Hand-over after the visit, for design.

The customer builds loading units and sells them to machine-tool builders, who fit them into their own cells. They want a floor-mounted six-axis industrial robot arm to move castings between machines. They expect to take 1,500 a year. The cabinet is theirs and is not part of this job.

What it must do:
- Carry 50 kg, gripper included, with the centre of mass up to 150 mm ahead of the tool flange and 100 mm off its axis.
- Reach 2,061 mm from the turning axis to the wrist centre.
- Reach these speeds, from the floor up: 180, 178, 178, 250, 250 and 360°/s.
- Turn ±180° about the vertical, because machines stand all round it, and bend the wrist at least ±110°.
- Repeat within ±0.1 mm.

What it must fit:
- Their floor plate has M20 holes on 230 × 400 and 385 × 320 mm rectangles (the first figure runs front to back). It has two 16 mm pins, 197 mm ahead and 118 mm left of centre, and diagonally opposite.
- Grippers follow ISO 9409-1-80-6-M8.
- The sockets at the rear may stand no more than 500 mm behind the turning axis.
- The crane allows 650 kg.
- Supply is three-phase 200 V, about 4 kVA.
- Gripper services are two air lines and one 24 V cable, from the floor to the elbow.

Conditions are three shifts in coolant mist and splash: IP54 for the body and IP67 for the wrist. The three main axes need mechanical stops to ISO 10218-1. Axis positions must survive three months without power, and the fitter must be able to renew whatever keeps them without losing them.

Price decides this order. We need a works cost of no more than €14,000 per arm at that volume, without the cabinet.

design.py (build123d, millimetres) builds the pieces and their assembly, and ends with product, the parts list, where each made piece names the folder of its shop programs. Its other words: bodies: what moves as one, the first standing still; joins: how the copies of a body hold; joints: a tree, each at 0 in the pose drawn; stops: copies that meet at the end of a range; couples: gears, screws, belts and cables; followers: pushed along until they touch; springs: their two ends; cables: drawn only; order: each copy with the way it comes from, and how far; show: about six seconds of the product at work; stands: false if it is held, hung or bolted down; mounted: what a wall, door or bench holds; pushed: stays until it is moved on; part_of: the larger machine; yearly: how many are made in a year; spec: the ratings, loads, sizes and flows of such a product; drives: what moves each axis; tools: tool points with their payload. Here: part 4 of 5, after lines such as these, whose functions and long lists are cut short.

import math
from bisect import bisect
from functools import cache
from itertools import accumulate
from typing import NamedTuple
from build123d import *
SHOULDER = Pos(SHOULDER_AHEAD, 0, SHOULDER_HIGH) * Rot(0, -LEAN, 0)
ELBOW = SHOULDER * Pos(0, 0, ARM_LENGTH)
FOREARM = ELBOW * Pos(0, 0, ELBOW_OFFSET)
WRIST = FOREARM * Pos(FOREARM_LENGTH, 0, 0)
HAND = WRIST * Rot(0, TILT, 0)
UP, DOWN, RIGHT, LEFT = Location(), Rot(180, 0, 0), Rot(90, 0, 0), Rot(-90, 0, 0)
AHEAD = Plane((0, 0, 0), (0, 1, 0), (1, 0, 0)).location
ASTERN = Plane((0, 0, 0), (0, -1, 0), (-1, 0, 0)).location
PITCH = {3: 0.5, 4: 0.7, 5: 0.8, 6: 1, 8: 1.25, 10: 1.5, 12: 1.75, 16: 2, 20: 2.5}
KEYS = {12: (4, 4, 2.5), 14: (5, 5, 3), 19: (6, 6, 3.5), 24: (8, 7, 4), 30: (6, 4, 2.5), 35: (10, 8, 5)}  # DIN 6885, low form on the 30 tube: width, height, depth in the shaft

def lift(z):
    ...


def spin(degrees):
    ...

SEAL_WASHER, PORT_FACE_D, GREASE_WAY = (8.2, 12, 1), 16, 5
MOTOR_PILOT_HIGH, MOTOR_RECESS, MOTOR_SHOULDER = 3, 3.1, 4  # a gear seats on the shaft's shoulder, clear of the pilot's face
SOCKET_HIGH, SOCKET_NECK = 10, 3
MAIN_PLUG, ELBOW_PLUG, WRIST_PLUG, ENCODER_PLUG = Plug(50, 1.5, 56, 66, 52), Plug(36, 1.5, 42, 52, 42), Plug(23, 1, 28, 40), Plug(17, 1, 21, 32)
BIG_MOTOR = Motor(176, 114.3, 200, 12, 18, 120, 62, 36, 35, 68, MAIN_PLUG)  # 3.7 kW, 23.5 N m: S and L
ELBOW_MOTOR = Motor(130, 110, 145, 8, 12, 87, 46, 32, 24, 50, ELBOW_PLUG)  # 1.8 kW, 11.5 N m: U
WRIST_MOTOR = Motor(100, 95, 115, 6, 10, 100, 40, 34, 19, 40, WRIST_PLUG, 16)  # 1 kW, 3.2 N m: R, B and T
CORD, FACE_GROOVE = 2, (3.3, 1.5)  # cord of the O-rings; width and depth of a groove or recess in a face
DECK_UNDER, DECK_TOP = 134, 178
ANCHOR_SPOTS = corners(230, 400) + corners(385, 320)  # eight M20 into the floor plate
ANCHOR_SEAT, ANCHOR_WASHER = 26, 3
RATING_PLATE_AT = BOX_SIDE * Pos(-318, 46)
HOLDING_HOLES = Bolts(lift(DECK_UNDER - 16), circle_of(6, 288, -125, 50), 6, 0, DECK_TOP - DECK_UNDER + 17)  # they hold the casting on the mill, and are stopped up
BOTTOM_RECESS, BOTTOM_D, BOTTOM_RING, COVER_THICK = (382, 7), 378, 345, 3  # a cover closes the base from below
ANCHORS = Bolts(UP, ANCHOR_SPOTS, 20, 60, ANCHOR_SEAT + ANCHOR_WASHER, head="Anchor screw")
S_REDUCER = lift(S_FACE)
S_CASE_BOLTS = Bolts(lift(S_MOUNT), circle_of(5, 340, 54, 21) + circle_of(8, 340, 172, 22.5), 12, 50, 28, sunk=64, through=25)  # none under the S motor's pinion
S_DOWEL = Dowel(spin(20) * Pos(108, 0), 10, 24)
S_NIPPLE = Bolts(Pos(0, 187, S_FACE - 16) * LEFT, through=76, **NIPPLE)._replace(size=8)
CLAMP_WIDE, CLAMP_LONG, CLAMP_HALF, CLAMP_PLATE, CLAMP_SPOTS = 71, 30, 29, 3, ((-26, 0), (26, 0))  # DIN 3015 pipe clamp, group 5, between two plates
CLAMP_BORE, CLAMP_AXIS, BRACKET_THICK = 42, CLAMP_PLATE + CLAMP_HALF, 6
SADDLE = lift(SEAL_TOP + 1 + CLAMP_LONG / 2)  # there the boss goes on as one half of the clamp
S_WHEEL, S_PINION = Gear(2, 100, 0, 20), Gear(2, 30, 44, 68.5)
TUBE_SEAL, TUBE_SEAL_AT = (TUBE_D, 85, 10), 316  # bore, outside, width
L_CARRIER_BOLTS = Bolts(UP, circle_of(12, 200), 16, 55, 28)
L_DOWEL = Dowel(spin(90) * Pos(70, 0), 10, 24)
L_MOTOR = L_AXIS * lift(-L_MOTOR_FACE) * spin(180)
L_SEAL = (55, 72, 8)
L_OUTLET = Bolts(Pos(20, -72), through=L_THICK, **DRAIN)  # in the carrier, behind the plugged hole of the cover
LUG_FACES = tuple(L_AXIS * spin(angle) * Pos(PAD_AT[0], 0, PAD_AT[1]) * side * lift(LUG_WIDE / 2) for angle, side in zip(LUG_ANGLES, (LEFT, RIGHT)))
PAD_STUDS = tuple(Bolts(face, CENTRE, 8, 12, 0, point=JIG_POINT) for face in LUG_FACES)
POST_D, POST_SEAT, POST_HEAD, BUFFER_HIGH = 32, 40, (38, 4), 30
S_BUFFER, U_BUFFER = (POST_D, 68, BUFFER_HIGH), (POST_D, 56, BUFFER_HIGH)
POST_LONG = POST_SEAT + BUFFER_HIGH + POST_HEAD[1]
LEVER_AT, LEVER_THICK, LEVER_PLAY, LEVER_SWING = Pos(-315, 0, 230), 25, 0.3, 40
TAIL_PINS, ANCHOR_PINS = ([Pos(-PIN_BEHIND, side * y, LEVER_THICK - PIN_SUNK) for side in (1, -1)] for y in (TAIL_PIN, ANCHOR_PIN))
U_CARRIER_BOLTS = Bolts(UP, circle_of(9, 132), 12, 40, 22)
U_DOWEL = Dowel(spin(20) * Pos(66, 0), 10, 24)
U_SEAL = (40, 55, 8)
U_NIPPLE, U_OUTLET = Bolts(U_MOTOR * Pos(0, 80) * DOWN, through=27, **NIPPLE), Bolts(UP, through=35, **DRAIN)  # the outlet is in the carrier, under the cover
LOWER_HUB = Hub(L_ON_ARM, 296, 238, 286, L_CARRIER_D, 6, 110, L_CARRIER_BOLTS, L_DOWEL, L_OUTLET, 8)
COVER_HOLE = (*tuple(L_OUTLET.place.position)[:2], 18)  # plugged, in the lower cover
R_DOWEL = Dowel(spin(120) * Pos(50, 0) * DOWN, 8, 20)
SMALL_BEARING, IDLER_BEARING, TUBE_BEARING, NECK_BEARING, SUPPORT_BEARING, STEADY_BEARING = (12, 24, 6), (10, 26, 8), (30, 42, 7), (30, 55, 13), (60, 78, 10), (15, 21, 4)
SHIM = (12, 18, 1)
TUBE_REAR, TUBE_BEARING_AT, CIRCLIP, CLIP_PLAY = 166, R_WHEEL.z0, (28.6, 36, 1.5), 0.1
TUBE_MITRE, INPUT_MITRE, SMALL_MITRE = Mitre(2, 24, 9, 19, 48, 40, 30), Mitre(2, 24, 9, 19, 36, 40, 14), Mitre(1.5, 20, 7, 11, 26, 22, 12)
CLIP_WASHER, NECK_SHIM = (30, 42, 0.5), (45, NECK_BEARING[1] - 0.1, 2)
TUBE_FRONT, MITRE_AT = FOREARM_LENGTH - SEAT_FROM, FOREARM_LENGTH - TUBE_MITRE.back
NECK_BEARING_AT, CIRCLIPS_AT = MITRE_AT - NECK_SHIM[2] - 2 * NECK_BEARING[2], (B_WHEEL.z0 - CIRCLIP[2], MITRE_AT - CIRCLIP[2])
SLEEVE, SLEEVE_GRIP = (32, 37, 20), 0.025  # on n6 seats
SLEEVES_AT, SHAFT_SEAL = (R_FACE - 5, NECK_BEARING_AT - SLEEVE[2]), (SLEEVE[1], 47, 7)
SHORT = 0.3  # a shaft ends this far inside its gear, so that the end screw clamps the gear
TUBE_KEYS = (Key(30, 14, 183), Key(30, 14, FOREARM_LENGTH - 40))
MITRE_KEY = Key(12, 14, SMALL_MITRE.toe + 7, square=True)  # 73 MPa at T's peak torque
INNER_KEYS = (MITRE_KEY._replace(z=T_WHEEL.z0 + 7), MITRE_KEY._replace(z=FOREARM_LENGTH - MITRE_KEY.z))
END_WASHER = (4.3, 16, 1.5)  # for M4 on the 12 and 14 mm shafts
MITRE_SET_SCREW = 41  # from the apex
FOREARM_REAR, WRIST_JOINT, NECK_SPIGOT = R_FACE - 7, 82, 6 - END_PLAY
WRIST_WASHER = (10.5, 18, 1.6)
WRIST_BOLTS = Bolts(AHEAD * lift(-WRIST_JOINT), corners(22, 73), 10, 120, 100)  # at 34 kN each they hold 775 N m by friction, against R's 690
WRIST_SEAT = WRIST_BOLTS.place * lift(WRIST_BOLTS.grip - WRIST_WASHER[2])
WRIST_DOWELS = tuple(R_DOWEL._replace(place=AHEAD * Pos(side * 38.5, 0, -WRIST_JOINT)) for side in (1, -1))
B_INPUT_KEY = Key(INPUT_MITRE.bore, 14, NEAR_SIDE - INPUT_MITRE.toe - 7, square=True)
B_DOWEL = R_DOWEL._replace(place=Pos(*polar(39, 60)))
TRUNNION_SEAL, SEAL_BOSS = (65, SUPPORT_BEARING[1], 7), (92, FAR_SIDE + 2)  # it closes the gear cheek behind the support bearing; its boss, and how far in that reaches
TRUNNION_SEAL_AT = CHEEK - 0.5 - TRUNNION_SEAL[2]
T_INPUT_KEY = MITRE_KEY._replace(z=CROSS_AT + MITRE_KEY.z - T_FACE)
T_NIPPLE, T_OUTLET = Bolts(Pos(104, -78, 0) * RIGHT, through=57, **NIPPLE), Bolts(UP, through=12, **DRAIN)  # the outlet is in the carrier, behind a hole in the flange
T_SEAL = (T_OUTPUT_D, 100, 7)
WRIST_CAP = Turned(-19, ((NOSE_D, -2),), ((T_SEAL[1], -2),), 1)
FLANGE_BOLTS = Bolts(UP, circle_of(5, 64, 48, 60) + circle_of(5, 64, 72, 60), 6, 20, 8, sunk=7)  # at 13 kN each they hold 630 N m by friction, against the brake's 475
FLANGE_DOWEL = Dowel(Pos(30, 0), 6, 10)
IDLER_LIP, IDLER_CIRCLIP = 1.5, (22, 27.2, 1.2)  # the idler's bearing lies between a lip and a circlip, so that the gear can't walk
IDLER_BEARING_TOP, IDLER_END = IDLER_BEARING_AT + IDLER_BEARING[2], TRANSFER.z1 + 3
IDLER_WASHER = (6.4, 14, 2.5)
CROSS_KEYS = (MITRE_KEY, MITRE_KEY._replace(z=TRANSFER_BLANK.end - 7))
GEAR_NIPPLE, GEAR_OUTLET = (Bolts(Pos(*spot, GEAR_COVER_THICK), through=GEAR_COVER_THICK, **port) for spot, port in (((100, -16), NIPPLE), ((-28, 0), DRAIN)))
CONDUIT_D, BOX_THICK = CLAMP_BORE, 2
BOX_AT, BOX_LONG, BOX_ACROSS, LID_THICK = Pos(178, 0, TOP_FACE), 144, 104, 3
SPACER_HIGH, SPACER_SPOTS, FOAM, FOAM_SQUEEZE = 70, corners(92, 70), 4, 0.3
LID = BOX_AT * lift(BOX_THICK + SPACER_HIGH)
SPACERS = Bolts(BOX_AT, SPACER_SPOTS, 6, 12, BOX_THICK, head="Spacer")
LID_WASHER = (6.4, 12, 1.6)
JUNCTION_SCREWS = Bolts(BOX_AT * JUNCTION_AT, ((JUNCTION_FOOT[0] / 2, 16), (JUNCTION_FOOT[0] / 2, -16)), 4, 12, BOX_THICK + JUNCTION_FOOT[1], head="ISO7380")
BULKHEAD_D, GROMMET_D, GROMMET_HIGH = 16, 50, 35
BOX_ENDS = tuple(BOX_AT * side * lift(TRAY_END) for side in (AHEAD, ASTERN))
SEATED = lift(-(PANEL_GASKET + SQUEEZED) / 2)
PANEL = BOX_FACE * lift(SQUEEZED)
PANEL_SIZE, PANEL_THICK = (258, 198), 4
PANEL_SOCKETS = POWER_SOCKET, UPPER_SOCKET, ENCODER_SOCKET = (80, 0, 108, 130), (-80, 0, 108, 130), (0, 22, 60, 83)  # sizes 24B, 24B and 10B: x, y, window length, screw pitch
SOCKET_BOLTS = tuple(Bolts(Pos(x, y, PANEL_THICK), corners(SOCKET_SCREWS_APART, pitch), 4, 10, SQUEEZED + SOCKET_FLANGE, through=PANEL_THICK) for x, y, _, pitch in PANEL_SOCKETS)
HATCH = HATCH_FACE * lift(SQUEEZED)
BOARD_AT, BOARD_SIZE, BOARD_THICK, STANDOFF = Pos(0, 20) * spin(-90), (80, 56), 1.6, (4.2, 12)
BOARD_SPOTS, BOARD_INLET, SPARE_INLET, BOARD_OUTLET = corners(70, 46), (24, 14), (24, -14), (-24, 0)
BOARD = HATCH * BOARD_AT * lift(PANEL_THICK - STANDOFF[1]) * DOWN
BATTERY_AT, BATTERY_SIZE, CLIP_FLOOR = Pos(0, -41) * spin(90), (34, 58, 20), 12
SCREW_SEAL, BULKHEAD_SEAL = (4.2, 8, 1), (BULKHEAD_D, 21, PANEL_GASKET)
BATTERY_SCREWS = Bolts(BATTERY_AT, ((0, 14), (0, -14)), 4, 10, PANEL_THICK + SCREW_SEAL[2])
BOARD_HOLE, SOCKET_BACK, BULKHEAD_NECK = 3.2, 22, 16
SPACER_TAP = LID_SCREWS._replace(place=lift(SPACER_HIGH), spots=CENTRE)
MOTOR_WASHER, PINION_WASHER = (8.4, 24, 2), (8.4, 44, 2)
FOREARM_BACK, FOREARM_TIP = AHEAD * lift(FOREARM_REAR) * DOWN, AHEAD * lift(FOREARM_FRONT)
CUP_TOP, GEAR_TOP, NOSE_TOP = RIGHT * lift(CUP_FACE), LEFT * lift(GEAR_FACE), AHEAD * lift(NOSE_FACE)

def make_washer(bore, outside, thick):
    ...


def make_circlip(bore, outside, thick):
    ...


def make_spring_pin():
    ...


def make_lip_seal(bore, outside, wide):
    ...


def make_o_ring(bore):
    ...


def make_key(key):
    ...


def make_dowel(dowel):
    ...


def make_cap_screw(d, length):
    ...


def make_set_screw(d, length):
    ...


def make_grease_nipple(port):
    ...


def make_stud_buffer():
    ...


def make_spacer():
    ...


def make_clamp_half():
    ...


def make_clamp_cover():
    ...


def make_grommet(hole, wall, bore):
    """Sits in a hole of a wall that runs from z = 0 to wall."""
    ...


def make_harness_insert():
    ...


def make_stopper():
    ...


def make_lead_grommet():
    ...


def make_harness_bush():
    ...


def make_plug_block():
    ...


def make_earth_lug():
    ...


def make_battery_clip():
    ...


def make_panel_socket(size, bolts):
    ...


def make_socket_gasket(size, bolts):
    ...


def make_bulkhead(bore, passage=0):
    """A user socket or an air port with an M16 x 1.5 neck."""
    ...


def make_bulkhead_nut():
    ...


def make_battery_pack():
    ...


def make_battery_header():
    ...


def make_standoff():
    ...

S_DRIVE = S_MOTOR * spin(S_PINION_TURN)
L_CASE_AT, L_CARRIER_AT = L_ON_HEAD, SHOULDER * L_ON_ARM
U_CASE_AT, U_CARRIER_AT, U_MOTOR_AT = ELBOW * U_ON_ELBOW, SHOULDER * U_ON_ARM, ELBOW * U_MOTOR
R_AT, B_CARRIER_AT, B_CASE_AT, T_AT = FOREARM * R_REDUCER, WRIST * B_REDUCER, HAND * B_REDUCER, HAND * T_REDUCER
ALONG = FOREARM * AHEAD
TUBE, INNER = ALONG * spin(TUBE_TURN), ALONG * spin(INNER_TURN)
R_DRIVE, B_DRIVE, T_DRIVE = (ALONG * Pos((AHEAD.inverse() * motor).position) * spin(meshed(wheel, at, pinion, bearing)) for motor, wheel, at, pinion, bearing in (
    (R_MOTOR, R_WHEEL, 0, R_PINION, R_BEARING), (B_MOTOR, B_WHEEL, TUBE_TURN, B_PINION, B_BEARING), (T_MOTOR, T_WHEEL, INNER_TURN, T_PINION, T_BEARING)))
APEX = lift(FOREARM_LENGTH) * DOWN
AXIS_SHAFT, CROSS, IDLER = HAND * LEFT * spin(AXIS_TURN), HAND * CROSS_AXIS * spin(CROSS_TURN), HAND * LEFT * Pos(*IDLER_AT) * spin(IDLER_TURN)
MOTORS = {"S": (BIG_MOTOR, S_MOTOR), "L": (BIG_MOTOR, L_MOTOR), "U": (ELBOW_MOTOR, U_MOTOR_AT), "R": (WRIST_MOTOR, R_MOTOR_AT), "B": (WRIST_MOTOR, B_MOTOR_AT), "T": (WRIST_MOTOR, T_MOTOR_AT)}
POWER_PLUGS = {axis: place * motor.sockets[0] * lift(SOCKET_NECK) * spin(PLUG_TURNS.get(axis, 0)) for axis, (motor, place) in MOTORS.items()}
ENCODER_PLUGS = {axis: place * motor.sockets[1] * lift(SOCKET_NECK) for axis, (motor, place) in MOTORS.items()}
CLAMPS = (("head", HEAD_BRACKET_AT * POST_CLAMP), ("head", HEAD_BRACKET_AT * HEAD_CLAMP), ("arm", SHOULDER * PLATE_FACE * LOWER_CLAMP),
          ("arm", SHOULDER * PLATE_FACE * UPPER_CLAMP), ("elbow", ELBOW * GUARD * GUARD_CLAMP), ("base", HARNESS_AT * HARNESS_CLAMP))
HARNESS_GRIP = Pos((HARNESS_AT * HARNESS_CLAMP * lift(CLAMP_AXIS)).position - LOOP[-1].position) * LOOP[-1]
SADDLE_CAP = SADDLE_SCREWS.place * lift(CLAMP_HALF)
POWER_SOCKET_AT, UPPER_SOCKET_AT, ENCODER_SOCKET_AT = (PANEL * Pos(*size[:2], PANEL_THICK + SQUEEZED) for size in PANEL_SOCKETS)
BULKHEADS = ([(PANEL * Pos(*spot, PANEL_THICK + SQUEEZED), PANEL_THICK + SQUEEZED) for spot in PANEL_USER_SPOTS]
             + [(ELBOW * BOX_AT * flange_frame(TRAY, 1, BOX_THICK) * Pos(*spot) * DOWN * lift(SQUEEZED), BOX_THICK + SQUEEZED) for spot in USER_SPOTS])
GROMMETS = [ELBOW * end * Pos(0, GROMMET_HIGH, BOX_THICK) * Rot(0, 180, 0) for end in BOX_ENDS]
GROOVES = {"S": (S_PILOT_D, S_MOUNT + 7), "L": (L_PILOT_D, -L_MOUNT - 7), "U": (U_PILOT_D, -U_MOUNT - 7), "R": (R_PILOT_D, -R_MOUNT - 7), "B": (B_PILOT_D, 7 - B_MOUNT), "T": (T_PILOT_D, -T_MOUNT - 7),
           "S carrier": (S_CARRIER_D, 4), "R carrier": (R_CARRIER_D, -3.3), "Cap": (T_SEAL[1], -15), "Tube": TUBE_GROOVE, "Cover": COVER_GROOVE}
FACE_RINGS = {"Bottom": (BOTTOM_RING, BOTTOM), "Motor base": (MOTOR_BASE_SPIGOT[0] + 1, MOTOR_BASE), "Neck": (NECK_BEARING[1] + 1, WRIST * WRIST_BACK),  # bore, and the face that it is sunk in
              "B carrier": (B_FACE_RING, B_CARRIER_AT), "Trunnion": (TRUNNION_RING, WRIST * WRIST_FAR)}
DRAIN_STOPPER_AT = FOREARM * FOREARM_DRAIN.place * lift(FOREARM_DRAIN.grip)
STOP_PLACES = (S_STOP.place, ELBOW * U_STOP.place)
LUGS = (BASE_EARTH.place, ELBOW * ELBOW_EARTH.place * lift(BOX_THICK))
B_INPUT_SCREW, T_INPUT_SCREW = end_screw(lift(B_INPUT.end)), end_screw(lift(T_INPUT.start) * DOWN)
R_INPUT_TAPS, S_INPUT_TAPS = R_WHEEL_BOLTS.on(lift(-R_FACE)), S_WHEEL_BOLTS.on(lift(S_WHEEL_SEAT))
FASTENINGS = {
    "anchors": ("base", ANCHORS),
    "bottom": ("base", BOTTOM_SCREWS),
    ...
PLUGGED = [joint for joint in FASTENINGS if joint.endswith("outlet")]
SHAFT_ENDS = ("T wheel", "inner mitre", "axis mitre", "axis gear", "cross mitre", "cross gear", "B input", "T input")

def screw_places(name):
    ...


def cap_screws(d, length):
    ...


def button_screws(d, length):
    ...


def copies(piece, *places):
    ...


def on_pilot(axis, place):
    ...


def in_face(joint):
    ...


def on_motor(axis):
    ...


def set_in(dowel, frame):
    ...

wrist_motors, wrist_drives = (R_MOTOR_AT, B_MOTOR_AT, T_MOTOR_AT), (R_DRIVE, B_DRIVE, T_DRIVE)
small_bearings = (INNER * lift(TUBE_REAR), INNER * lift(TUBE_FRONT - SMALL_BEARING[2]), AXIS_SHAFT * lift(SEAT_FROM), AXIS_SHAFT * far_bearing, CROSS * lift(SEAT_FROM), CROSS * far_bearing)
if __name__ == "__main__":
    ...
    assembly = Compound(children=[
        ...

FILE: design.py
        *copies(make_washer(*SHIM), *[place * lift(side) for place, side in zip(small_bearings, (-SHIM[2], SMALL_BEARING[2]) * 3)]),  # Shim
        *copies(make_circlip(*CIRCLIP), *[TUBE * lift(z) for z in CIRCLIPS_AT]),  # Circlip
        IDLER * lift(IDLER_BEARING_TOP) * make_circlip(*IDLER_CIRCLIP),  # Idler circlip-1
        TUBE * lift(CIRCLIPS_AT[1] - CLIP_WASHER[2]) * make_washer(*CLIP_WASHER),  # Circlip washer-1
        TUBE * lift(MITRE_AT - NECK_SHIM[2]) * make_washer(*NECK_SHIM),  # Neck shim-1
        *copies(make_washer(*SLEEVE), *[TUBE * lift(z) for z in SLEEVES_AT]),  # Seal sleeve
        *copies(make_spring_pin(), *[LEVER_AT * pin for pin in TAIL_PINS + ANCHOR_PINS]),  # Spring pin
        TUBE * APEX * lift(MITRE_SET_SCREW) * RIGHT * lift(TUBE_MITRE.bore / 2 + 5) * make_set_screw(4, 5),  # Set screw-1
        *copies(make_washer(*END_WASHER), *[FASTENINGS[end][1].place * lift(SHORT) for end in SHAFT_ENDS]),  # End washer
        *copies(make_washer(*MOTOR_WASHER), *[drive * lift(WRIST_MOTOR.shaft_length + 0.5) for drive in wrist_drives]),  # Motor washer
        S_DRIVE * lift(S_PINION.z1) * make_washer(*PINION_WASHER),  # Pinion washer-1
        IDLER * lift(IDLER_BEARING_TOP) * make_washer(*IDLER_WASHER),  # Idler washer-1
        *copies(make_washer(*SEAL_WASHER), *[FASTENINGS[port][1].place for port in PLUGGED]),  # Seal washer
        *copies(make_washer(*WRIST_WASHER), *[WRIST * WRIST_SEAT * Pos(*spot) for spot in WRIST_BOLTS.spots]),  # Wrist washer
        *copies(make_washer(*LID_WASHER), *[ELBOW * LID * Pos(*spot, LID_THICK) for spot in SPACER_SPOTS]),  # Lid washer
        *copies(make_washer(21, 37, ANCHOR_WASHER), *[Pos(*spot, ANCHOR_SEAT) for spot in ANCHOR_SPOTS]),  # Anchor washer
        *copies(make_key(BIG_MOTOR.key), S_DRIVE * BIG_MOTOR.key.place, L_MOTOR * BIG_MOTOR.key.place),  # Main motor key
        U_MOTOR_AT * ELBOW_MOTOR.key.place * make_key(ELBOW_MOTOR.key),  # Elbow motor key-1
        *copies(make_key(WRIST_MOTOR.key), *[drive * WRIST_MOTOR.key.place for drive in wrist_drives]),  # Wrist motor key
        *copies(make_key(TUBE_KEYS[0]), *[TUBE * key.place for key in TUBE_KEYS]),  # Tube key
        *copies(make_key(MITRE_KEY), *[INNER * key.place for key in INNER_KEYS], *[shaft * key.place for shaft in (AXIS_SHAFT, CROSS) for key in CROSS_KEYS], T_AT * T_INPUT_KEY.place),  # Small key
        B_CARRIER_AT * B_INPUT_KEY.place * make_key(B_INPUT_KEY),  # Input key-1
        *copies(make_dowel(S_DOWEL), set_in(S_DOWEL, S_REDUCER), set_in(L_DOWEL, L_CARRIER_AT), set_in(U_DOWEL, U_CARRIER_AT)),  # Main dowel
        *copies(make_dowel(R_DOWEL), set_in(R_DOWEL, R_AT), *[set_in(dowel, WRIST) for dowel in WRIST_DOWELS], set_in(B_DOWEL, B_CARRIER_AT)),  # Forearm dowel
        set_in(FLANGE_DOWEL, T_AT) * make_dowel(FLANGE_DOWEL),  # Flange dowel-1
        lift(TUBE_SEAL_AT + TUBE_SEAL[2]) * DOWN * make_lip_seal(*TUBE_SEAL),  # Tube seal-1
        L_MOTOR * lift(MOTOR_RECESS + 1) * make_lip_seal(*L_SEAL),  # L input seal-1
        U_MOTOR_AT * lift(MOTOR_RECESS + 1) * make_lip_seal(*U_SEAL),  # U input seal-1
        *copies(make_lip_seal(*SHAFT_SEAL), R_AT * lift(SHAFT_SEAL[2]) * DOWN, FOREARM * FOREARM_TIP * lift(NECK_SPIGOT - SHAFT_SEAL[2] - 2)),  # Shaft seal
        T_AT * lift(WRIST_CAP.end - 1) * DOWN * make_lip_seal(*T_SEAL),  # Flange seal-1
        HAND * LEFT * lift(TRUNNION_SEAL_AT) * make_lip_seal(*TRUNNION_SEAL),  # Trunnion seal-1
        on_pilot("S", S_REDUCER),  # S O-ring-1
        on_pilot("L", L_CASE_AT),  # L O-ring-1
        on_pilot("U", U_CASE_AT),  # U O-ring-1
        on_pilot("R", R_AT),  # R O-ring-1
        on_pilot("B", B_CASE_AT),  # B O-ring-1
        on_pilot("T", T_AT),  # T O-ring-1
        on_pilot("S carrier", S_REDUCER),  # S carrier O-ring-1
        on_pilot("R carrier", R_AT),  # R carrier O-ring-1
        on_pilot("Cap", T_AT),  # Cap O-ring-1
        on_pilot("Tube", S_REDUCER),  # Tube O-ring-1
        on_pilot("Cover", HAND * CUP_TOP),  # Cover O-ring-1
        in_face("Bottom"),  # Bottom O-ring-1
        in_face("Motor base"),  # Motor base O-ring-1
        in_face("Neck"),  # Neck O-ring-1
        in_face("B carrier"),  # B carrier O-ring-1
        in_face("Trunnion"),  # Trunnion O-ring-1
        *copies(make_o_ring(BIG_MOTOR.o_ring), on_motor("S"), on_motor("L")),  # Main motor O-ring
        on_motor("U") * make_o_ring(ELBOW_MOTOR.o_ring),  # Elbow motor O-ring-1
        *copies(make_o_ring(WRIST_MOTOR.o_ring), on_motor("R"), on_motor("B"), on_motor("T")),  # Wrist motor O-ring
        STOP_PLACES[0] * lift(POST_SEAT) * make_washer(*S_BUFFER),  # Buffer-1
        STOP_PLACES[1] * lift(POST_SEAT) * make_washer(*U_BUFFER),  # Elbow buffer-1
        *copies(make_stud_buffer(), *LUG_FACES),  # Stud buffer
        *copies(make_clamp_half(), *[place * half for _, place in CLAMPS for half in (lift(CLAMP_PLATE), lift(CLAMP_AXIS + CLAMP_HALF) * DOWN)], SADDLE_CAP * DOWN),  # Clamp half
        *copies(make_clamp_cover(), *[place * lift(z) for _, place in CLAMPS for z in (0, CLAMP_AXIS + CLAMP_HALF)], SADDLE_CAP),  # Clamp plate
        GROMMETS[0] * make_grommet(GROMMET_D, BOX_THICK, CONDUIT_D),  # Grommet-1
        GROMMETS[1] * make_lead_grommet(),  # Lead grommet-1
        *copies(make_harness_insert(), SADDLE, HARNESS_GRIP),  # Harness insert
        lift(DECK_UNDER) * make_harness_bush(),  # Harness bush-1
        *copies(make_stopper(), *[Pos(*spot, DECK_TOP) for spot in HOLDING_HOLES.spots], DRAIN_STOPPER_AT),  # Stopper
        *copies(make_earth_lug(), *LUGS),  # Earth lug
        SHOULDER * LOWER_HUB.face * Pos(*COVER_HOLE[:2], COVER_THICK) * DOWN * make_grommet(COVER_HOLE[2], COVER_THICK, 0),  # Hole plug-1
        POWER_SOCKET_AT * make_panel_socket(POWER_SOCKET, SOCKET_BOLTS[0]),  # Power socket-1
        UPPER_SOCKET_AT * make_panel_socket(UPPER_SOCKET, SOCKET_BOLTS[1]),  # Upper power socket-1
        *copies(make_socket_gasket(POWER_SOCKET, SOCKET_BOLTS[0]), POWER_SOCKET_AT * SEATED, UPPER_SOCKET_AT * SEATED),  # Power socket gasket
        ENCODER_SOCKET_AT * make_panel_socket(ENCODER_SOCKET, SOCKET_BOLTS[2]),  # Encoder socket-1
        ENCODER_SOCKET_AT * SEATED * make_socket_gasket(ENCODER_SOCKET, SOCKET_BOLTS[2]),  # Encoder socket gasket-1
        *copies(make_washer(*BULKHEAD_SEAL), *[place * SEATED for place, _ in BULKHEADS]),  # Bulkhead seal
        *copies(make_washer(*SCREW_SEAL), *[HATCH * BATTERY_SCREWS.place * Pos(*spot, PANEL_THICK) for spot in BATTERY_SCREWS.spots]),  # Screw seal

        *copies(make_bulkhead(15, 6), *[place for k, (place, _) in enumerate(BULKHEADS) if k % 3 < 2]),  # Air port
        *copies(make_bulkhead(16), *[place for place, _ in BULKHEADS[2::3]]),  # User socket
        *copies(make_bulkhead_nut(), *[place * lift(-wall) * DOWN for place, wall in BULKHEADS]),  # Bulkhead nut
        *copies(make_standoff(), *[BOARD * Pos(*spot, -STANDOFF[1]) for spot in BOARD_SPOTS]),  # Standoff
        HATCH * BATTERY_AT * make_battery_clip(),  # Battery clip-1
        HATCH * BATTERY_AT * lift(-CLIP_FLOOR) * make_battery_pack(),  # Battery pack-1
        *copies(make_battery_header(), *[BOARD * Pos(*spot, BOARD_THICK) for spot in (BOARD_INLET, SPARE_INLET)]),  # Battery header
        ELBOW * JUNCTION_SCREWS.place * lift(BOX_THICK) * make_plug_block(),  # Plug block-1
        *copies(make_spacer(), *screw_places(SPACERS.name)),  # Spacer M6x12
        *copies(make_grease_nipple(GEAR_NIPPLE), *screw_places(GEAR_NIPPLE.name)),  # Nipple M6x5
        *copies(make_grease_nipple(S_NIPPLE), *screw_places(S_NIPPLE.name)),  # Nipple M8x5
        *copies(make_cap_screw(ANCHORS.size, ANCHORS.grip), *screw_places(ANCHORS.name)),  # Anchor screw M20x60
        *cap_screws(3, 8),  # Cap screw M3x8
        *cap_screws(4, 10),  # Cap screw M4x10
        *cap_screws(4, 12),  # Cap screw M4x12
        *cap_screws(5, 20),  # Cap screw M5x20
        *cap_screws(5, 25),  # Cap screw M5x25
        *cap_screws(6, 20),  # Cap screw M6x20
        *cap_screws(6, 25),  # Cap screw M6x25
        *cap_screws(6, 35),  # Cap screw M6x35
        *cap_screws(6, 45),  # Cap screw M6x45
        *cap_screws(6, 70),  # Cap screw M6x70
        *cap_screws(8, 10),  # Cap screw M8x10
        *cap_screws(8, 20),  # Cap screw M8x20
        *cap_screws(8, 25),  # Cap screw M8x25
        *cap_screws(8, 40),  # Cap screw M8x40
        *cap_screws(8, 55),  # Cap screw M8x55
        *cap_screws(8, 60),  # Cap screw M8x60
        *cap_screws(8, 80),  # Cap screw M8x80
        *cap_screws(10, 40),  # Cap screw M10x40
        *cap_screws(10, 80),  # Cap screw M10x80
        *cap_screws(10, 120),  # Cap screw M10x120
        *cap_screws(12, 35),  # Cap screw M12x35
        *cap_screws(12, 40),  # Cap screw M12x40
        *cap_screws(12, 50),  # Cap screw M12x50
        *cap_screws(16, 55),  # Cap screw M16x55
        *cap_screws(16, 100),  # Cap screw M16x100
        *button_screws(4, 10),  # Button screw M4x10
        *button_screws(4, 12),  # Button screw M4x12
        *button_screws(6, 10),  # Button screw M6x10
        *button_screws(6, 12),  # Button screw M6x12
        *button_screws(6, 16),  # Button screw M6x16
        *button_screws(6, 25),  # Button screw M6x25
    ])


# ================================================================ the product
def screws(*joints):
    """The names of the screws of those joints."""
    names, count = [], {}
    for joint, (_, bolts) in FASTENINGS.items():
        first = count.get(bolts.name, 0)
        count[bolts.name] = first + len(bolts.spots)
        names += [f"{piece_name(bolts)}-{first + k + 1}" for k in range(len(bolts.spots))] * (joint in joints)
    return names


def piece_name(bolts):
    return bolts.name.replace("ISO4762", "Cap screw").replace("ISO7380", "Button screw")


def named(piece, *numbers):
    return [f"{piece}-{n}" for n in numbers]


def point(place, x=0, y=0, z=0):
    return [round(v, 3) for v in (place * Pos(x, y, z)).position]


def way(place, x=0, y=0, z=1):
    return [round(v, 6) for v in ((place * Pos(x, y, z)).position - place.position).normalized()]


def made(folder, material, finish):
    return {"folder": folder, "material": material, "finish": finish}


def bought(name, finish="steel", material="steel C45", **more):
    return {"bought": name, "finish": finish, "material": material, **more}


def female(*patterns):
    return [{"male": False, "d": bolts.size, "pitch": bolts.pitch, "from": point(bolts.place, x, y), "to": point(bolts.place, x, y, -bolts.thread)} for bolts in patterns for x, y in bolts.spots]


def thread(male, d, pitch, z0, z1, place=UP):
    return [{"male": male, "d": d, "pitch": pitch, "from": point(place, z=z0), "to": point(place, z=z1)}]


def motor_pieces(size, motor, rating, grams):
    name = f"AC servo motor {rating}, 200 V, with shaft seal, 24 V spring-applied brake and 17-bit absolute encoder"
    sockets = [thread(True, plug.thread, plug.pitch, SOCKET_NECK, SOCKET_NECK + SOCKET_HIGH, place) for plug, place in zip((motor.plug, ENCODER_PLUG), motor.sockets)]
    return {f"{size} motor stator": bought(name, BLACK, grams=grams[0]), f"{size} motor rotor": bought(name, grams=grams[1], threads=female(motor.end_screw)),
            f"{size} motor brake": bought(name, BLACK, grams=grams[2], threads=sockets[0]), f"{size} motor encoder": bought(name, "black plastic", "PBT-GF30", grams=grams[3], threads=sockets[1])}


def motor_plug(plug, rating, grams):
    name = f"keyed round {'elbow ' * bool(plug.elbow)}plug M{plug.thread} x {plug.pitch:g} with cord grip, coded for its axis, {rating}"
    return bought(name, BLACK, "aluminium A380", grams=grams, threads=thread(False, plug.thread, plug.pitch, 0, SOCKET_HIGH))


def reducer_pieces(axis, name, grams, carrier=(), case=(), drive=()):
    return {f"{axis} reducer {part}": bought(name, finish, "bearing steel 100Cr6", grams=mass, threads=female(*taps))
            for part, finish, mass, taps in zip(("carrier", "case", "input"), ("steel", BLUE, "steel"), grams, (carrier, case, drive))}


def bearing_pieces(number, name):
    return {f"{number} {part} ring": bought(name, material="bearing steel 100Cr6") for part in ("inner", "outer")}


def lip_seal(size, rubber="NBR"):
    return bought("radial lip seal {} x {} x {}, {}".format(*size, rubber), "black rubber", f"rubber {rubber}")


def o_ring(bore):
    return bought(f"ORING {bore:g}x{CORD}", "black rubber", "rubber NBR")


def parallel_key(key):
    return bought("parallel key DIN 6885 {0} {2} x {3} x {1}".format("AB"[key.square], key.length, *KEYS[key.shaft]))


BLUE, BLACK, GEAR_STEEL, SHEET_STEEL, CAST_ALLOY = "#1b74ee paint", "#17171a paint", "case-hardening steel 16MnCr5", "steel DC01", "aluminium A356"  # the castings leave the foundry in temper T6
PAINTED_OVER = ("shoulder cover", "wrist cover", "S case", "U case", "R case", "T case", "wrist")  # these heads are painted with the castings
MOTOR_NAMES = {"S": ("Main", 1), "L": ("Main", 2), "U": ("Elbow", 1), "R": ("Wrist", 1), "B": ("Wrist", 2), "T": ("Wrist", 3)}


def motor_part(axis, *parts):
    size, n = MOTOR_NAMES[axis]
    return [f"{size} motor {part}-{n}" for part in parts]


def motor_plugs(axis):
    size, n = MOTOR_NAMES[axis]
    return [f"Motor plug-{n}" if size == "Wrist" else f"{size} motor plug-{n}", f"Encoder plug-{list(MOTORS).index(axis) + 1}"]


def motor_fixed(axis):
    return motor_part(axis, "stator", "brake", "encoder", "O-ring") + motor_plugs(axis)


def seal_washer(joint):
    return f"Seal washer-{PLUGGED.index(joint) + 1}"


def clamp_parts(k):
    return named("Clamp half", 2 * k + 1, 2 * k + 2) + named("Clamp plate", 2 * k + 1, 2 * k + 2)


*STOPPERS, DRAIN_STOPPER = named("Stopper", *range(1, len(HOLDING_HOLES.spots) + 2))
CAP_PARTS = [f"{piece}-{2 * len(CLAMPS) + 1}" for piece in ("Clamp half", "Clamp plate")]
PIECES = {
    "Base": made("base", "cast iron", BLUE),
    "Turning head": made("turning_head", "ductile iron", BLUE),
    "Lower arm": made("lower_arm", "ductile iron", BLUE),
    "Elbow housing": made("elbow_housing", CAST_ALLOY, BLUE),
    "Forearm": made("forearm", CAST_ALLOY, BLUE),
    "Wrist housing": made("wrist_housing", CAST_ALLOY, BLUE),
    "Tilting body": made("tilting_body", CAST_ALLOY, BLUE),
    "Tool flange": made("tool_flange", "steel C45", "brass"),
    "Bottom cover": made("bottom_cover", SHEET_STEEL, BLUE),
    "Shoulder cover": made("shoulder_cover", SHEET_STEEL, BLUE),
    "Elbow cover": made("elbow_cover", SHEET_STEEL, BLUE),
    "Wrist cover": made("wrist_cover", "aluminium 6061-T6", BLUE),
    "Wrist cap": made("wrist_cap", "aluminium 6061-T6", BLUE),
    "Gear cover": made("gear_cover", "aluminium 5052-H32", BLUE),
    "Gear gasket": made("gear_gasket", "rubber NBR", "black rubber"),
    "Connector panel": made("connector_panel", "mild steel S235", BLUE),
    "Panel gasket": made("panel_gasket", "rubber NBR", "black rubber"),
    "Battery hatch": made("battery_hatch", "mild steel S235", BLUE),
    "Hatch gasket": made("hatch_gasket", "rubber NBR", "black rubber"),
    "Battery board": made("battery_board", "FR4", "green plastic"),
    **{name: made(name.lower().replace(" ", "_"), "mild steel S235", BLACK) for name in ("Head bracket", "Lower clamp plate", "Upper clamp plate", "Elbow guard")},
    **{name: made(name.lower().replace(" ", "_"), SHEET_STEEL, BLACK) for name in ("Junction tray", "Junction end", "Junction lid")},
    "Lid gasket": made("lid_gasket", "foam", "black rubber"),  # closed-cell EPDM
    "Harness bracket": made("harness_bracket", "mild steel S235", BLACK),
    "Rating plate": made("rating_plate", "aluminium 5052-H32", "dark grey anodised aluminium"),
    "Stop lever": made("stop_lever", "structural steel S355", "blackened steel"),
    "Lever spring": made("lever_spring", "stainless steel 304", "steel"),
    **{name: made(name.lower().replace(" ", "_"), GEAR_STEEL, "steel") for name in ("S wheel", "S pinion", "R wheel", "B wheel", "T wheel", "R pinion", "B pinion", "T pinion", "Transfer gear", "Idler gear")},
    **{name: made(name.lower().replace(" ", "_"), "alloy steel 42CrMo4", "steel") for name in ("Tube shaft", "Inner shaft", "Cross shaft")},
    "Stop post": made("stop_post", "alloy steel 42CrMo4", "blackened steel"),
    **{name: made(name.lower().replace(" ", "_"), "steel C45", "steel") for name in ("Cable tube", "Idler stud", "Trunnion", "Bearing cartridge")},
    "Motor base": made("motor_base", "aluminium 6061-T6", BLUE),
    **motor_pieces("Main", BIG_MOTOR, "3.7 kW 23.5 N m, 71 peak, 35 braked, 4500 rpm at most", (14000, 5200, 4200, 900)),
    **motor_pieces("Elbow", ELBOW_MOTOR, "1.8 kW 11.5 N m, 29 peak, 19 braked, 4500 rpm at most", (6000, 2200, 2000, 500)),
    **motor_pieces("Wrist", WRIST_MOTOR, "1 kW 3.2 N m, 9.6 peak, 7.8 braked, 5000 rpm at most", (3000, 1200, 1100, 250)),
    "Main motor plug": motor_plug(MAIN_PLUG, "600 V 100 A, with brake pair", 420), "Elbow motor plug": motor_plug(ELBOW_PLUG, "600 V 55 A, with brake pair", 220),
    "Motor plug": motor_plug(WRIST_PLUG, "630 V 30 A, with brake pair", 90), "Encoder plug": motor_plug(ENCODER_PLUG, "12 poles, 60 V 3 A", 40),
    **reducer_pieces("S", "hollow cycloidal reducer, size 200C, 34.86:1, 1960 N m, with main bearing and seal", (31000, 20000, 2200), case=[S_CASE_BOLTS], drive=[S_INPUT_TAPS]),
    **reducer_pieces("L", "cycloidal reducer, size 320E, 141:1, 3136 N m, with main bearing and seal", (29500, 14000, 950), carrier=[L_CARRIER_BOLTS, L_OUTLET]),
    **reducer_pieces("U", "cycloidal reducer, size 110E, 121:1, 1078 N m, with main bearing and seal", (11400, 5700, 380), carrier=[U_CARRIER_BOLTS, U_OUTLET]),
    **reducer_pieces("R", "hollow cycloidal reducer, size 125, 41:1, 1225 N m, with main bearing for 3430 N m and seal", (10200, 6100, 700), drive=[R_INPUT_TAPS]),
    **reducer_pieces("B", "cycloidal reducer, size 25, 80:1, 245 N m, with main bearing and seal", (2800, 950, 120), drive=[B_INPUT_SCREW]),
    **reducer_pieces("T", "cycloidal reducer, size 15, 50:1, 150 N m, with main bearing", (1700, 1200, 60), carrier=[FLANGE_BOLTS, T_OUTLET], drive=[T_INPUT_SCREW]),
    "Tube mitre gear": bought("mitre gear m2 z24, hardened, bore 30 with keyway", material=GEAR_STEEL, threads=thread(False, 4, PITCH[4], TUBE_MITRE.bore / 2, TUBE_MITRE.hub / 2, lift(MITRE_SET_SCREW) * RIGHT)),
    "Input mitre gear": bought("mitre gear m2 z24, hardened, bore 14 with keyway", material=GEAR_STEEL),
    "Small mitre gear": bought("mitre gear m1.5 z20, hardened, bore 12 with keyway", material=GEAR_STEEL),
    **bearing_pieces(6901, "BEARING 6901"), **bearing_pieces(6000, "BEARING 6000"),
    **bearing_pieces(6006, "ball bearing 6006"), **bearing_pieces(6806, "ball bearing 6806"), **bearing_pieces(6812, "ball bearing 6812"), **bearing_pieces(6702, "sealed ball bearing 6702-2RS"),
    "Seal washer": bought("copper sealing washer DIN 7603 8 x 12 x 1", "copper", "copper"),
    "Shim": bought("shim washer DIN 988 12 x 18 x 1"),
    "Circlip": bought("circlip DIN 471 30 x 1.5", "blackened steel", "spring steel", flexible=True),
    "Idler circlip": bought("circlip DIN 472 26 x 1.2", "blackened steel", "spring steel", flexible=True),
    "Circlip washer": bought("shim washer DIN 988 30 x 42 x 0.5"),
    "Neck shim": bought("shim washer DIN 988 45 x 55 x 2"),
    "Seal sleeve": bought("inner ring IR 32 x 37 x 20, hardened, plunge-ground for a lip seal", material="bearing steel 100Cr6"),
    "Spring pin": bought("grooved pin with neck DIN 1469 C 6 x 25", material="stainless steel 303"),
    "Set screw": {"bought": "ISO4026 M4x5"},
    "End washer": bought("shaft end washer 4.3 x 16 x 1.5"),
    "Motor washer": bought("large washer DIN 9021 8.4 x 24 x 2"),
    "Pinion washer": bought("shaft end washer 8.4 x 44 x 2"),
    "Idler washer": bought("shaft end washer 6.4 x 14 x 2.5"),
    "Wrist washer": bought("hardened small washer ISO 7092 10.5 x 18 x 1.6, 300 HV"),
    "Lid washer": {"bought": "NYLON M6", "finish": "black plastic"},
    "Anchor washer": {"bought": "ISO7089 M20"},
    "Main motor key": parallel_key(BIG_MOTOR.key), "Elbow motor key": parallel_key(ELBOW_MOTOR.key), "Wrist motor key": parallel_key(WRIST_MOTOR.key),
    "Tube key": parallel_key(TUBE_KEYS[0]), "Small key": parallel_key(MITRE_KEY), "Input key": parallel_key(B_INPUT_KEY),
    "Main dowel": {"bought": "ISO2338 10x24"}, "Forearm dowel": {"bought": "ISO2338 8x20"}, "Flange dowel": {"bought": "ISO2338 6x10"},
    "Tube seal": lip_seal(TUBE_SEAL), "L input seal": lip_seal(L_SEAL, "FKM"), "U input seal": lip_seal(U_SEAL), "Shaft seal": lip_seal(SHAFT_SEAL), "Flange seal": lip_seal(T_SEAL), "Trunnion seal": lip_seal(TRUNNION_SEAL),
    **{f"{axis} O-ring": o_ring(d - 1.6 * CORD) for axis, (d, _) in GROOVES.items()},
    **{f"{joint} O-ring": o_ring(bore) for joint, (bore, _) in FACE_RINGS.items()},
    "Main motor O-ring": o_ring(BIG_MOTOR.o_ring), "Elbow motor O-ring": o_ring(ELBOW_MOTOR.o_ring), "Wrist motor O-ring": o_ring(WRIST_MOTOR.o_ring),
    **{name: bought("polyurethane sleeve {} x {} x {}, 95 Shore A".format(*size), "#1b74ee plastic", "TPU") for name, size in (("Buffer", S_BUFFER), ("Elbow buffer", U_BUFFER))},
    "Stud buffer": bought("polyurethane buffer 40 x 20, 95 Shore A, with a steel stud M8", "#1b74ee plastic", "TPU", threads=thread(True, PAD_STUDS[0].size, PAD_STUDS[0].pitch, 0, -PAD_STUDS[0].length)),
    "Clamp half": bought("pipe clamp half DIN 3015, 42", "black plastic", "PP"),
    "Clamp plate": bought("cover plate DIN 3015, group 5", "zinc steel", "mild steel S235"),
    "Grommet": bought("cable grommet 50 / 42", "black rubber", "rubber CR"),
    "Lead grommet": bought("slit cable grommet 50 with eight ways", "black rubber", "rubber EPDM"),
    "Harness insert": bought("slit multi-cable insert for a 42 clamp, with 22 ways", "black rubber", "rubber EPDM"),
    "Harness bush": bought("cable bush 62 / 57 with a rounded mouth", "black plastic", "PA6"),
    "Stopper": bought("ribbed stopper for a 6.6 hole", "black rubber", "rubber EPDM"),
    "Earth lug": bought("crimp ring terminal M6, tinned, 600 V 50 A", "zinc steel", "copper"),
    "Hole plug": bought("blind grommet 18", "black rubber", "rubber CR"),
    "Power socket": bought("industrial connector size 24B, 690 V 100 A, 6 power poles and 6 for the brakes, in bulkhead housing with two end levers", "grey paint", "aluminium A380", grams=480),
    "Upper power socket": bought("industrial connector size 24B, coded, 690 V, 3 poles 70 A, 9 poles 40 A and 8 for the brakes, in bulkhead housing with two end levers", "grey paint", "aluminium A380", grams=420),
    "Encoder socket": bought("industrial connector size 10B, 42 poles, 250 V 10 A, in bulkhead housing with two end levers", "grey paint", "aluminium A380", grams=200),
    "Power socket gasket": bought("flange gasket for a size 24B housing", "black rubber", "rubber NBR"),
    "Encoder socket gasket": bought("flange gasket for a size 10B housing", "black rubber", "rubber NBR"),
    "Bulkhead seal": bought("flat sealing ring 16 x 21 x 1.5", "black rubber", "rubber NBR"),
    "Screw seal": bought("copper sealing washer DIN 7603 4 x 8 x 1", "copper", "copper"),
    "Air port": bought("bulkhead air coupling G3/8, M16 x 1.5", "brass", "brass C360", threads=thread(True, BULKHEAD_D, 1.5, 0, -BULKHEAD_NECK)),
    "User socket": bought("round connector, 12 poles, 60 V 3 A, M16 x 1.5", "chrome", "brass C360", threads=thread(True, BULKHEAD_D, 1.5, 0, -BULKHEAD_NECK)),
    "Bulkhead nut": {"bought": "ISO4035 M16x1.5"},
    "Standoff": {"bought": "STANDOFF M3x12"},
    "Battery clip": bought("spring clip 34 with brass inserts M4", "black plastic", "PA6", threads=female(BATTERY_SCREWS._replace(place=UP))),
    "Battery pack": bought("primary lithium battery pack 3.6 V 7 Ah, fused", "black plastic", "ABS", grams=70),
    "Battery header": bought("keyed board header, 2 poles, 2.5 mm pitch", "black plastic", "PA6"),
    "Plug block": bought("sealed, keyed modular connector block with earth frame, 690 V, 3 poles 70 A, 9 poles 40 A, brake and signal poles", "black plastic", "PBT-GF30", grams=260),
    **{piece_name(bolts): {"bought": bolts.name, "finish": "blackened steel"} for _, bolts in FASTENINGS.values()},
    **{piece_name(bolts): {"bought": bolts.name, "finish": BLUE} for bolts in (FASTENINGS[joint][1] for joint in PAINTED_OVER)},
    ANCHORS.name: bought("socket head anchor screw M20", "blackened steel", hosted=True, threads=thread(True, ANCHORS.size, ANCHORS.pitch, 0, -ANCHORS.grip)),
    SPACERS.name: bought("hexagon spacer M6 x 70, male and female", "zinc steel", threads=thread(True, 6, PITCH[6], 0, -SPACERS.length) + female(SPACER_TAP)),
    **{port.name: bought(f"grease nipple DIN 71412 M{port.size}", "zinc steel", threads=thread(True, port.size, port.pitch, 0, -port.length)) for port in (GEAR_NIPPLE, S_NIPPLE)},
}

BODIES = {
    "base": ["Base-1"],
    "stop lever": ["Stop lever-1", *named("Spring pin", 1, 2)],
    "head": ["Turning head-1", "S reducer case-1", "S O-ring-1", "Tube seal-1", "Motor base-1", "Motor base O-ring-1", *motor_fixed("S"), "L reducer case-1", "L O-ring-1", "L input seal-1", *motor_fixed("L"),
             "Stop post-1", "Buffer-1", *named("Stud buffer", 1, 2), "Harness insert-1", *CAP_PARTS, "Head bracket-1", *clamp_parts(0), *clamp_parts(1)],
    "S wheel": ["S wheel-1", "S reducer input-1"],
    "S rotor": [*motor_part("S", "rotor", "key"), "S pinion-1", "Pinion washer-1"],
    "arm": ["Lower arm-1", "L reducer carrier-1", "U reducer carrier-1", "Main dowel-2", "Main dowel-3", "Shoulder cover-1", "Elbow cover-1", "Hole plug-1",
            "Lower clamp plate-1", "Upper clamp plate-1", *clamp_parts(2), *clamp_parts(3)],
    "L rotor": [*motor_part("L", "rotor", "key"), "L reducer input-1"],
    "elbow": ["Elbow housing-1", "U reducer case-1", "U O-ring-1", "U input seal-1", "R reducer case-1", "R O-ring-1", *(copy for axis in "URBT" for copy in motor_fixed(axis)),
              "Stop post-2", "Elbow buffer-1", "Earth lug-2", *named("Junction end", 1, 2), "Lid gasket-1", *named("Lid washer", 1, 2, 3, 4),
              "Elbow guard-1", *clamp_parts(4), "Junction tray-1", "Junction lid-1", "Plug block-1", "Grommet-1", "Lead grommet-1", "Air port-3", "Air port-4", "User socket-2", *named("Bulkhead nut", 4, 5, 6), *named("Bulkhead seal", 4, 5, 6)],
    "U rotor": [*motor_part("U", "rotor", "key"), "U reducer input-1"],
    "forearm": ["Forearm-1", "Wrist housing-1", "R reducer carrier-1", "B reducer carrier-1", *named("Forearm dowel", 1, 2, 3, 4), "Shaft seal-1", "Shaft seal-2", DRAIN_STOPPER, "Trunnion-1",
                *named("6006 outer ring", 1, 2), "Neck shim-1", *named("6901 outer ring", 3, 4), "6812 inner ring-1", *named("Wrist washer", 1, 2, 3, 4),
                *(f"{joint} O-ring-1" for joint in ("R carrier", "Neck", "B carrier", "Trunnion"))],
    "R wheel": ["R wheel-1", "R reducer input-1", "6806 outer ring-1"],
    **{f"{axis} rotor": [*motor_part(axis, "rotor", "key"), f"{axis} pinion-1", f"Motor washer-{n}"] for n, axis in enumerate("RBT", 1)},
    "tube shaft": ["Tube shaft-1", "6702 outer ring-1", "B wheel-1", "Tube mitre gear-1", "Tube key-1", "Tube key-2", *named("Circlip", 1, 2), "Circlip washer-1", *named("Seal sleeve", 1, 2),
                   "Set screw-1", "6806 inner ring-1", *named("6006 inner ring", 1, 2), *named("6901 outer ring", 1, 2)],
    "inner shaft": ["Inner shaft-1", "6702 inner ring-1", "T wheel-1", "Small mitre gear-1", *(copy for piece in ("Small key", "Shim", "End washer", "6901 inner ring") for copy in named(piece, 1, 2))],
    "hand": ["Tilting body-1", "B reducer case-1", "B O-ring-1", "Wrist cover-1", "Gear cover-1", "Gear gasket-1", "Bearing cartridge-1", *named("6901 outer ring", 5, 6), "6812 outer ring-1", "Trunnion seal-1",
             "Idler stud-1", "6000 inner ring-1", "Idler washer-1", "T reducer case-1", "T O-ring-1", "Wrist cap-1", "Flange seal-1", "Cap O-ring-1", "Cover O-ring-1"],
    "B input": ["B reducer input-1", "Input mitre gear-1", "Input key-1", "End washer-7"],
    "axis shaft": ["Cross shaft-1", "Transfer gear-1", "Small mitre gear-2", *(copy for piece in ("Small key", "Shim", "End washer", "6901 inner ring") for copy in named(piece, 3, 4))],
    "idler": ["Idler gear-1", "6000 outer ring-1", "Idler circlip-1"],
    "cross shaft": ["Cross shaft-2", "Transfer gear-2", "Small mitre gear-3", *(copy for piece in ("Small key", "Shim", "End washer", "6901 inner ring") for copy in named(piece, 5, 6))],
    "T input": ["T reducer input-1", "Small mitre gear-4", "Small key-7", "End washer-8"],
    "flange": ["Tool flange-1", "T reducer carrier-1", "Flange dowel-1"],
}
for joint, (body, _) in FASTENINGS.items():
    BODIES[body] += screws(joint) + ([seal_washer(joint)] if joint in PLUGGED else [])


def hinge(name, on, moves, place, limits=None, pose=0):
    return {"name": name, "type": "hinge", "on": on, "moves": moves, "at": point(place), "axis": way(place), **({"range": [end - pose for end in limits]} if limits else {})}


def spinning(body, on, place):
    return hinge(body, on, body, place)


def geared(follows, drive, follower, driver, teeth, sign=-1):
    return {"follows": follows, "drive": drive, "ratio": sign * teeth[1] / teeth[0], "between": [follower, driver]}


def reduced(follows, axis, ratio, output):
    return {"follows": follows, "drive": axis, "ratio": ratio, "between": [f"{axis} reducer input-1", f"{axis} reducer {output}-1"], "unit": True}


def drive(axis, rated, peak, speed, **more):
    return {"joint": axis, "by": motor_part(axis, "stator", "rotor"), "rated": rated, "peak": peak, "speed": speed, "brake": True, **more}


# ---------------------------------------------------------------- order of assembly
def put(names, place, travel, sense=1):
    """Brings those copies in along the z axis of place."""
    return {"put": [names] if isinstance(names, str) else names, "from": way(place, z=sense), "travel": travel}


def screw_in(*joints):
    return [put(screws(joint), bolts.place, bolts.length + bolts.sunk + 5) for joint in joints for bolts in [FASTENINGS[joint][1]]]


def group(name, first, steps, place, travel, sense=1):
    return [{"group": name, "steps": [{"put": first}, *steps]}, put("@" + name, place, travel, sense)]


def rings(number, *copies_of):
    return [f"{number} {part} ring-{n}" for n in copies_of for part in ("inner", "outer")]


def key_in(name, shaft):
    return put(name, shaft * AHEAD, 12)


def end_fixed(n, travel=15):
    joint = SHAFT_ENDS[n - 1]
    return [put(f"End washer-{n}", FASTENINGS[joint][1].place, travel), *screw_in(joint)]


def motor_in(axis, shaft, gear, washer, joint, travel):
    """A motor gets its key and gear on the bench, and goes in gear first."""
    steps = [put(motor_part(axis, "O-ring"), shaft, 80), key_in(motor_part(axis, "key"), shaft), put(gear, shaft, 80), *([put(washer, shaft, 70)] if washer else []),
             put(screws(joint), shaft, 90)]
    return [*group(f"{axis} motor", motor_part(axis, "stator", "rotor", "brake", "encoder"), steps, shaft, travel, -1), *screw_in(f"{axis} motor")]


def reducer(axis, *parts):
    return [f"{axis} reducer {part}-1" for part in parts]


def cross_unit(name, housing, n, shaft, steps=()):
    """A cross shaft with its bearings and mitre gear in its housing."""
    near, far = 2 * n + 1, 2 * n + 2
    return group(name, [housing], [*steps, put(f"Cross shaft-{n}", shaft, 65), put(rings(6901, near), shaft, 25, -1), put(rings(6901, far), shaft, 25), put(f"Shim-{near}", shaft, 20, -1),
                                   key_in(f"Small key-{near}", shaft), put(f"Small mitre gear-{n + 1}", shaft, 20, -1), *end_fixed(near)], shaft, 70)


def transfer_gear_on(n, shaft):
    return [put(f"Shim-{2 * n + 2}", shaft, 25), key_in(f"Small key-{2 * n + 2}", shaft), put(f"Transfer gear-{n}", shaft, 25), *end_fixed(2 * n + 2)]


def clamp_on(k, *gripped):
    place = CLAMPS[k][1]
    lower, upper, under, over = clamp_parts(k)
    return [*(put(copy, place, 25) for copy in (under, lower, *gripped, upper, over)), *screw_in(f"clamp {k}")]


def ports_in(*joints):
    washers = [put(seal_washer(joint), FASTENINGS[joint][1].place, 15) for joint in joints if joint in PLUGGED]
    return [*washers, *screw_in(*joints)]


def stop_in(joint, n, under):
    place = FASTENINGS[joint][1].place
    return [put(under, place, 30), put(f"Stop post-{n}", place, POST_LONG), *screw_in(joint)]


def bulkheads_in(first, names):
    place, numbers = BULKHEADS[first][0], range(first + 1, first + 4)
    return [put(named("Bulkhead seal", *numbers), place, 10), put(names, place, 25), put(named("Bulkhead nut", *numbers), place, 18, -1)]


SHAFTS_STEPS = [
    *group("inner shaft", ["Inner shaft-1"], [put(rings(6702, 1), INNER, 450)], INNER, 900), put(rings(6901, 1), INNER, 30, -1), put(rings(6901, 2), INNER, 30),
    put("Seal sleeve-1", TUBE, 170, -1), put("Seal sleeve-2", TUBE, 90), put(rings(6006, 1), TUBE, 70), put(rings(6006, 2), TUBE, 70),
    put("Circlip washer-1", TUBE, 45), put("Circlip-2", TUBE, 45), put("Neck shim-1", TUBE, 45),
    key_in("Tube key-2", TUBE), put("Tube mitre gear-1", TUBE, 45), put("Set screw-1", TUBE * APEX * RIGHT, 12),
    put("Shim-2", INNER, 20), put("Small key-2", INNER * AHEAD, 4.5), put("Small mitre gear-1", INNER, 20), *end_fixed(2)]
FOREARM_STEPS = [
    put("Shaft seal-1", ALONG, 20, -1), put("Shaft seal-2", ALONG, 15), put(named("Forearm dowel", 2, 3), ALONG, 15),
    *group("shafts", ["Tube shaft-1"], SHAFTS_STEPS, ALONG, 850), put("Neck O-ring-1", ALONG, 90), put("Wrist housing-1", ALONG, 90), put(named("Wrist washer", 1, 2, 3, 4), ALONG, 30), *screw_in("wrist"), *ports_in("B outlet", "R nipple"),
    put(DRAIN_STOPPER, DRAIN_STOPPER_AT, 15),
    *group("R reducer", reducer("R", "carrier", "case", "input"), [put("R O-ring-1", ALONG, 40, -1), put("R carrier O-ring-1", ALONG, 10), put("Forearm dowel-1", ALONG, 20)], ALONG, 160, -1), *screw_in("R carrier"),
    put("R wheel-1", ALONG, 80, -1), *screw_in("R wheel"), put(rings(6806, 1), ALONG, 60, -1), put("Tube key-1", TUBE * AHEAD, 6), put("B wheel-1", ALONG, 50, -1), put("Circlip-1", ALONG, 30, -1),
    put("Shim-1", ALONG, 25, -1), key_in("Small key-1", INNER), put("T wheel-1", ALONG, 25, -1), *end_fixed(1)]
HATCH_STEPS = [
    put(named("Standoff", 1, 2, 3, 4), HATCH, 15), *group("board", ["Battery board-1"], [put(named("Battery header", 1, 2), BOARD, 10)], BOARD, 10), *screw_in("board"), put("Battery clip-1", HATCH, 10, -1),
    put(named("Screw seal", 1, 2), HATCH, 10), *screw_in("battery"), put("Battery pack-1", HATCH, 20, -1)]
PANEL_STEPS = [
    put([*named("Power socket gasket", 1, 2), "Encoder socket gasket-1"], PANEL, 10),
    put(["Power socket-1", "Upper power socket-1", "Encoder socket-1"], PANEL, 30), *screw_in("power socket", "upper socket", "encoder socket"), *bulkheads_in(0, ["Air port-1", "Air port-2", "User socket-1"])]
# The harness is laid in before the clamps, grommets, lid and panel close over it; the steps list pieces only
ORDER = [
    {"put": ["Base-1"]}, put(named("Anchor washer", *range(1, 9)), UP, 20), *screw_in("anchors"),  # on a stand that is open below
    put("Rating plate-1", RATING_PLATE_AT, 10), *ports_in("S nipple"), *stop_in("lever pivot", 3, "Stop lever-1"),
    put(named("Spring pin", 1, 2, 3, 4), UP, 20), put(named("Lever spring", 1, 2), UP, 15),
    put(STOPPERS, UP, 15), *group("cable tube", ["Cable tube-1"], [put("Tube O-ring-1", DOWN, 10)], UP, 80),
    *group("S reducer", reducer("S", "carrier", "case", "input"), [put("S O-ring-1", UP, 40), put("S carrier O-ring-1", DOWN, 10), put("Main dowel-1", DOWN, 20)], UP, 180), *screw_in("S carrier"), put("S wheel-1", UP, 60), *screw_in("S wheel"),
    *group("head", ["Turning head-1"], [put("Tube seal-1", DOWN, 80), *stop_in("S stop", 1, "Buffer-1")], UP, 100), *screw_in("S case"),
    {"put": ["Harness insert-1"], "path": [[0, 0, 23], [0, -70, 0]]}, *(put(copy, SADDLE_CAP, 25) for copy in CAP_PARTS), *screw_in("saddle"), put("Motor base O-ring-1", UP, 10), put("Motor base-1", UP, 20), *screw_in("motor base"),
    *motor_in("S", S_DRIVE, "S pinion-1", "Pinion washer-1", "S pinion", 90),
    *group("L reducer", reducer("L", "carrier", "case"), [put("L O-ring-1", L_CASE_AT, 60, -1), put("Main dowel-2", L_CASE_AT, 20)], L_CASE_AT, 80), *screw_in("L case"),
    put("L input seal-1", L_MOTOR, 20, -1), *motor_in("L", L_MOTOR, "L reducer input-1", None, "L input", 130),
    *(put(f"Stud buffer-{n}", face, 15) for n, face in enumerate(LUG_FACES, 1)), *ports_in("S outlet", "L nipple", "L outlet"),
    put("Lower arm-1", L_CASE_AT, 70), *screw_in("L carrier"),
    *group("elbow", ["Elbow housing-1"], [
        *group("U reducer", reducer("U", "carrier", "case"), [put("U O-ring-1", U_CASE_AT, 45, -1), put("Main dowel-3", U_CASE_AT, 20)], U_CASE_AT, 90), *screw_in("U case"),
        put("U input seal-1", U_MOTOR_AT, 20, -1), *motor_in("U", U_MOTOR_AT, "U reducer input-1", None, "U input", 100),
        *stop_in("U stop", 2, "Elbow buffer-1"), *ports_in("U nipple", "U outlet", "R outlet")], U_CASE_AT, 60, -1), *screw_in("U carrier"),
    *group("forearm", ["Forearm-1"], FOREARM_STEPS, ALONG, 130), *screw_in("R case"),
    *(step for n, (axis, shaft) in enumerate(zip("RBT", (R_DRIVE, B_DRIVE, T_DRIVE)), 1) for step in motor_in(axis, shaft, f"{axis} pinion-1", f"Motor washer-{n}", f"{axis} pinion", 120)),
    put("Trunnion O-ring-1", AXIS_SHAFT, 10), *group("tilting body", ["Tilting body-1"], [put("Trunnion seal-1", AXIS_SHAFT, 45)], HAND * AHEAD, 150), put("Forearm dowel-4", B_CARRIER_AT, 70, -1),
    *group("B reducer", reducer("B", "carrier", "case", "input"), [put("B O-ring-1", B_CASE_AT, 45), put("B carrier O-ring-1", B_CASE_AT, 30), key_in("Input key-1", B_CARRIER_AT), put("Input mitre gear-1", B_CARRIER_AT, 25), *end_fixed(7)], B_CASE_AT, 90, -1),
    *screw_in("B carrier", "B case"), *group("wrist cover", ["Wrist cover-1"], [put("Cover O-ring-1", HAND * CUP_TOP, 10, -1)], HAND * CUP_TOP, 12), *screw_in("wrist cover"), *ports_in("B nipple", "cover outlet", "T nipple"),
    *cross_unit("trunnion", "Trunnion-1", 1, AXIS_SHAFT, [put(rings(6812, 1), AXIS_SHAFT, 15)]), *screw_in("trunnion"),
    *cross_unit("cartridge", "Bearing cartridge-1", 2, CROSS), *screw_in("cartridge"), *transfer_gear_on(1, AXIS_SHAFT), *transfer_gear_on(2, CROSS),
    put("Idler stud-1", IDLER, 25), *group("idler", ["Idler gear-1"], [put(rings(6000, 1), IDLER, 15), put("Idler circlip-1", IDLER, 10)], IDLER, 20), put("Idler washer-1", IDLER, 10), *screw_in("idler"),
    put("Gear gasket-1", IDLER, 10), put("Gear cover-1", IDLER, 10), *screw_in("gear cover"), *ports_in("gear nipple", "gear outlet"),
    *group("T reducer", reducer("T", "carrier", "case", "input"), [put("T O-ring-1", T_AT, 30, -1), put("Cap O-ring-1", T_AT, 25), put("Flange dowel-1", T_AT, 10), key_in("Small key-7", T_AT), put("Small mitre gear-4", T_AT, 20, -1), *end_fixed(8)], T_AT, 40),
    *group("cap", ["Wrist cap-1"], [put("Flange seal-1", T_AT, 12)], T_AT, 30), *screw_in("T case"), *ports_in("T outlet"), put("Tool flange-1", T_AT, 10), *screw_in("flange"),
    *group("shoulder cover", ["Shoulder cover-1"], [put("Hole plug-1", L_CASE_AT, 10)], L_CASE_AT, 10), put("Elbow cover-1", L_CASE_AT, 10), *screw_in("shoulder cover", "elbow cover"),
    put(["Lower clamp plate-1", "Upper clamp plate-1"], L_CASE_AT, 10), *screw_in("lower plate", "upper plate"),
    put("Head bracket-1", UP, 8), *screw_in("head bracket"), put("Elbow guard-1", U_CASE_AT, 10), *screw_in("guard"), *(step for k in range(len(CLAMPS) - 1) for step in clamp_on(k)),
    *group("tray", ["Junction tray-1"], [*(put(f"Junction end-{n}", ELBOW * end, 10) for n, end in enumerate(BOX_ENDS, 1)), *bulkheads_in(3, ["Air port-3", "Air port-4", "User socket-2"]),
                                         put("Grommet-1", GROMMETS[0], 8, -1), put("Lead grommet-1", GROMMETS[1], 8, -1)], ELBOW, 10),
    put("Earth lug-2", ELBOW, 10), *screw_in("elbow earth", "spacers"), put("Plug block-1", ELBOW, 75), *screw_in("junction"),
    *group("lid", ["Junction lid-1"], [put("Lid gasket-1", ELBOW, 10, -1)], ELBOW, 15), put(named("Lid washer", 1, 2, 3, 4), ELBOW, 10), *screw_in("lid"),
    *(put(plug, places[axis], 15) for axis in MOTORS for plug, places in zip(motor_plugs(axis), (POWER_PLUGS, ENCODER_PLUGS))),
    put("Harness bush-1", DOWN, 30), *group("harness bracket", ["Harness bracket-1"], clamp_on(len(CLAMPS) - 1, "Harness insert-2"), spin(-6) * ASTERN, 260), *screw_in("harness bracket"),
    put("Earth lug-1", PANEL, 10), *screw_in("base earth"),
    put("Panel gasket-1", PANEL, 10), *group("panel", ["Connector panel-1"], PANEL_STEPS, PANEL, 35), *screw_in("panel"),
    put("Hatch gasket-1", HATCH, 10), *group("hatch", ["Battery hatch-1"], HATCH_STEPS, HATCH, 45), *screw_in("hatch"),
    put("Bottom O-ring-1", DOWN, 10), put("Bottom cover-1", DOWN, 10), *screw_in("bottom"),
]
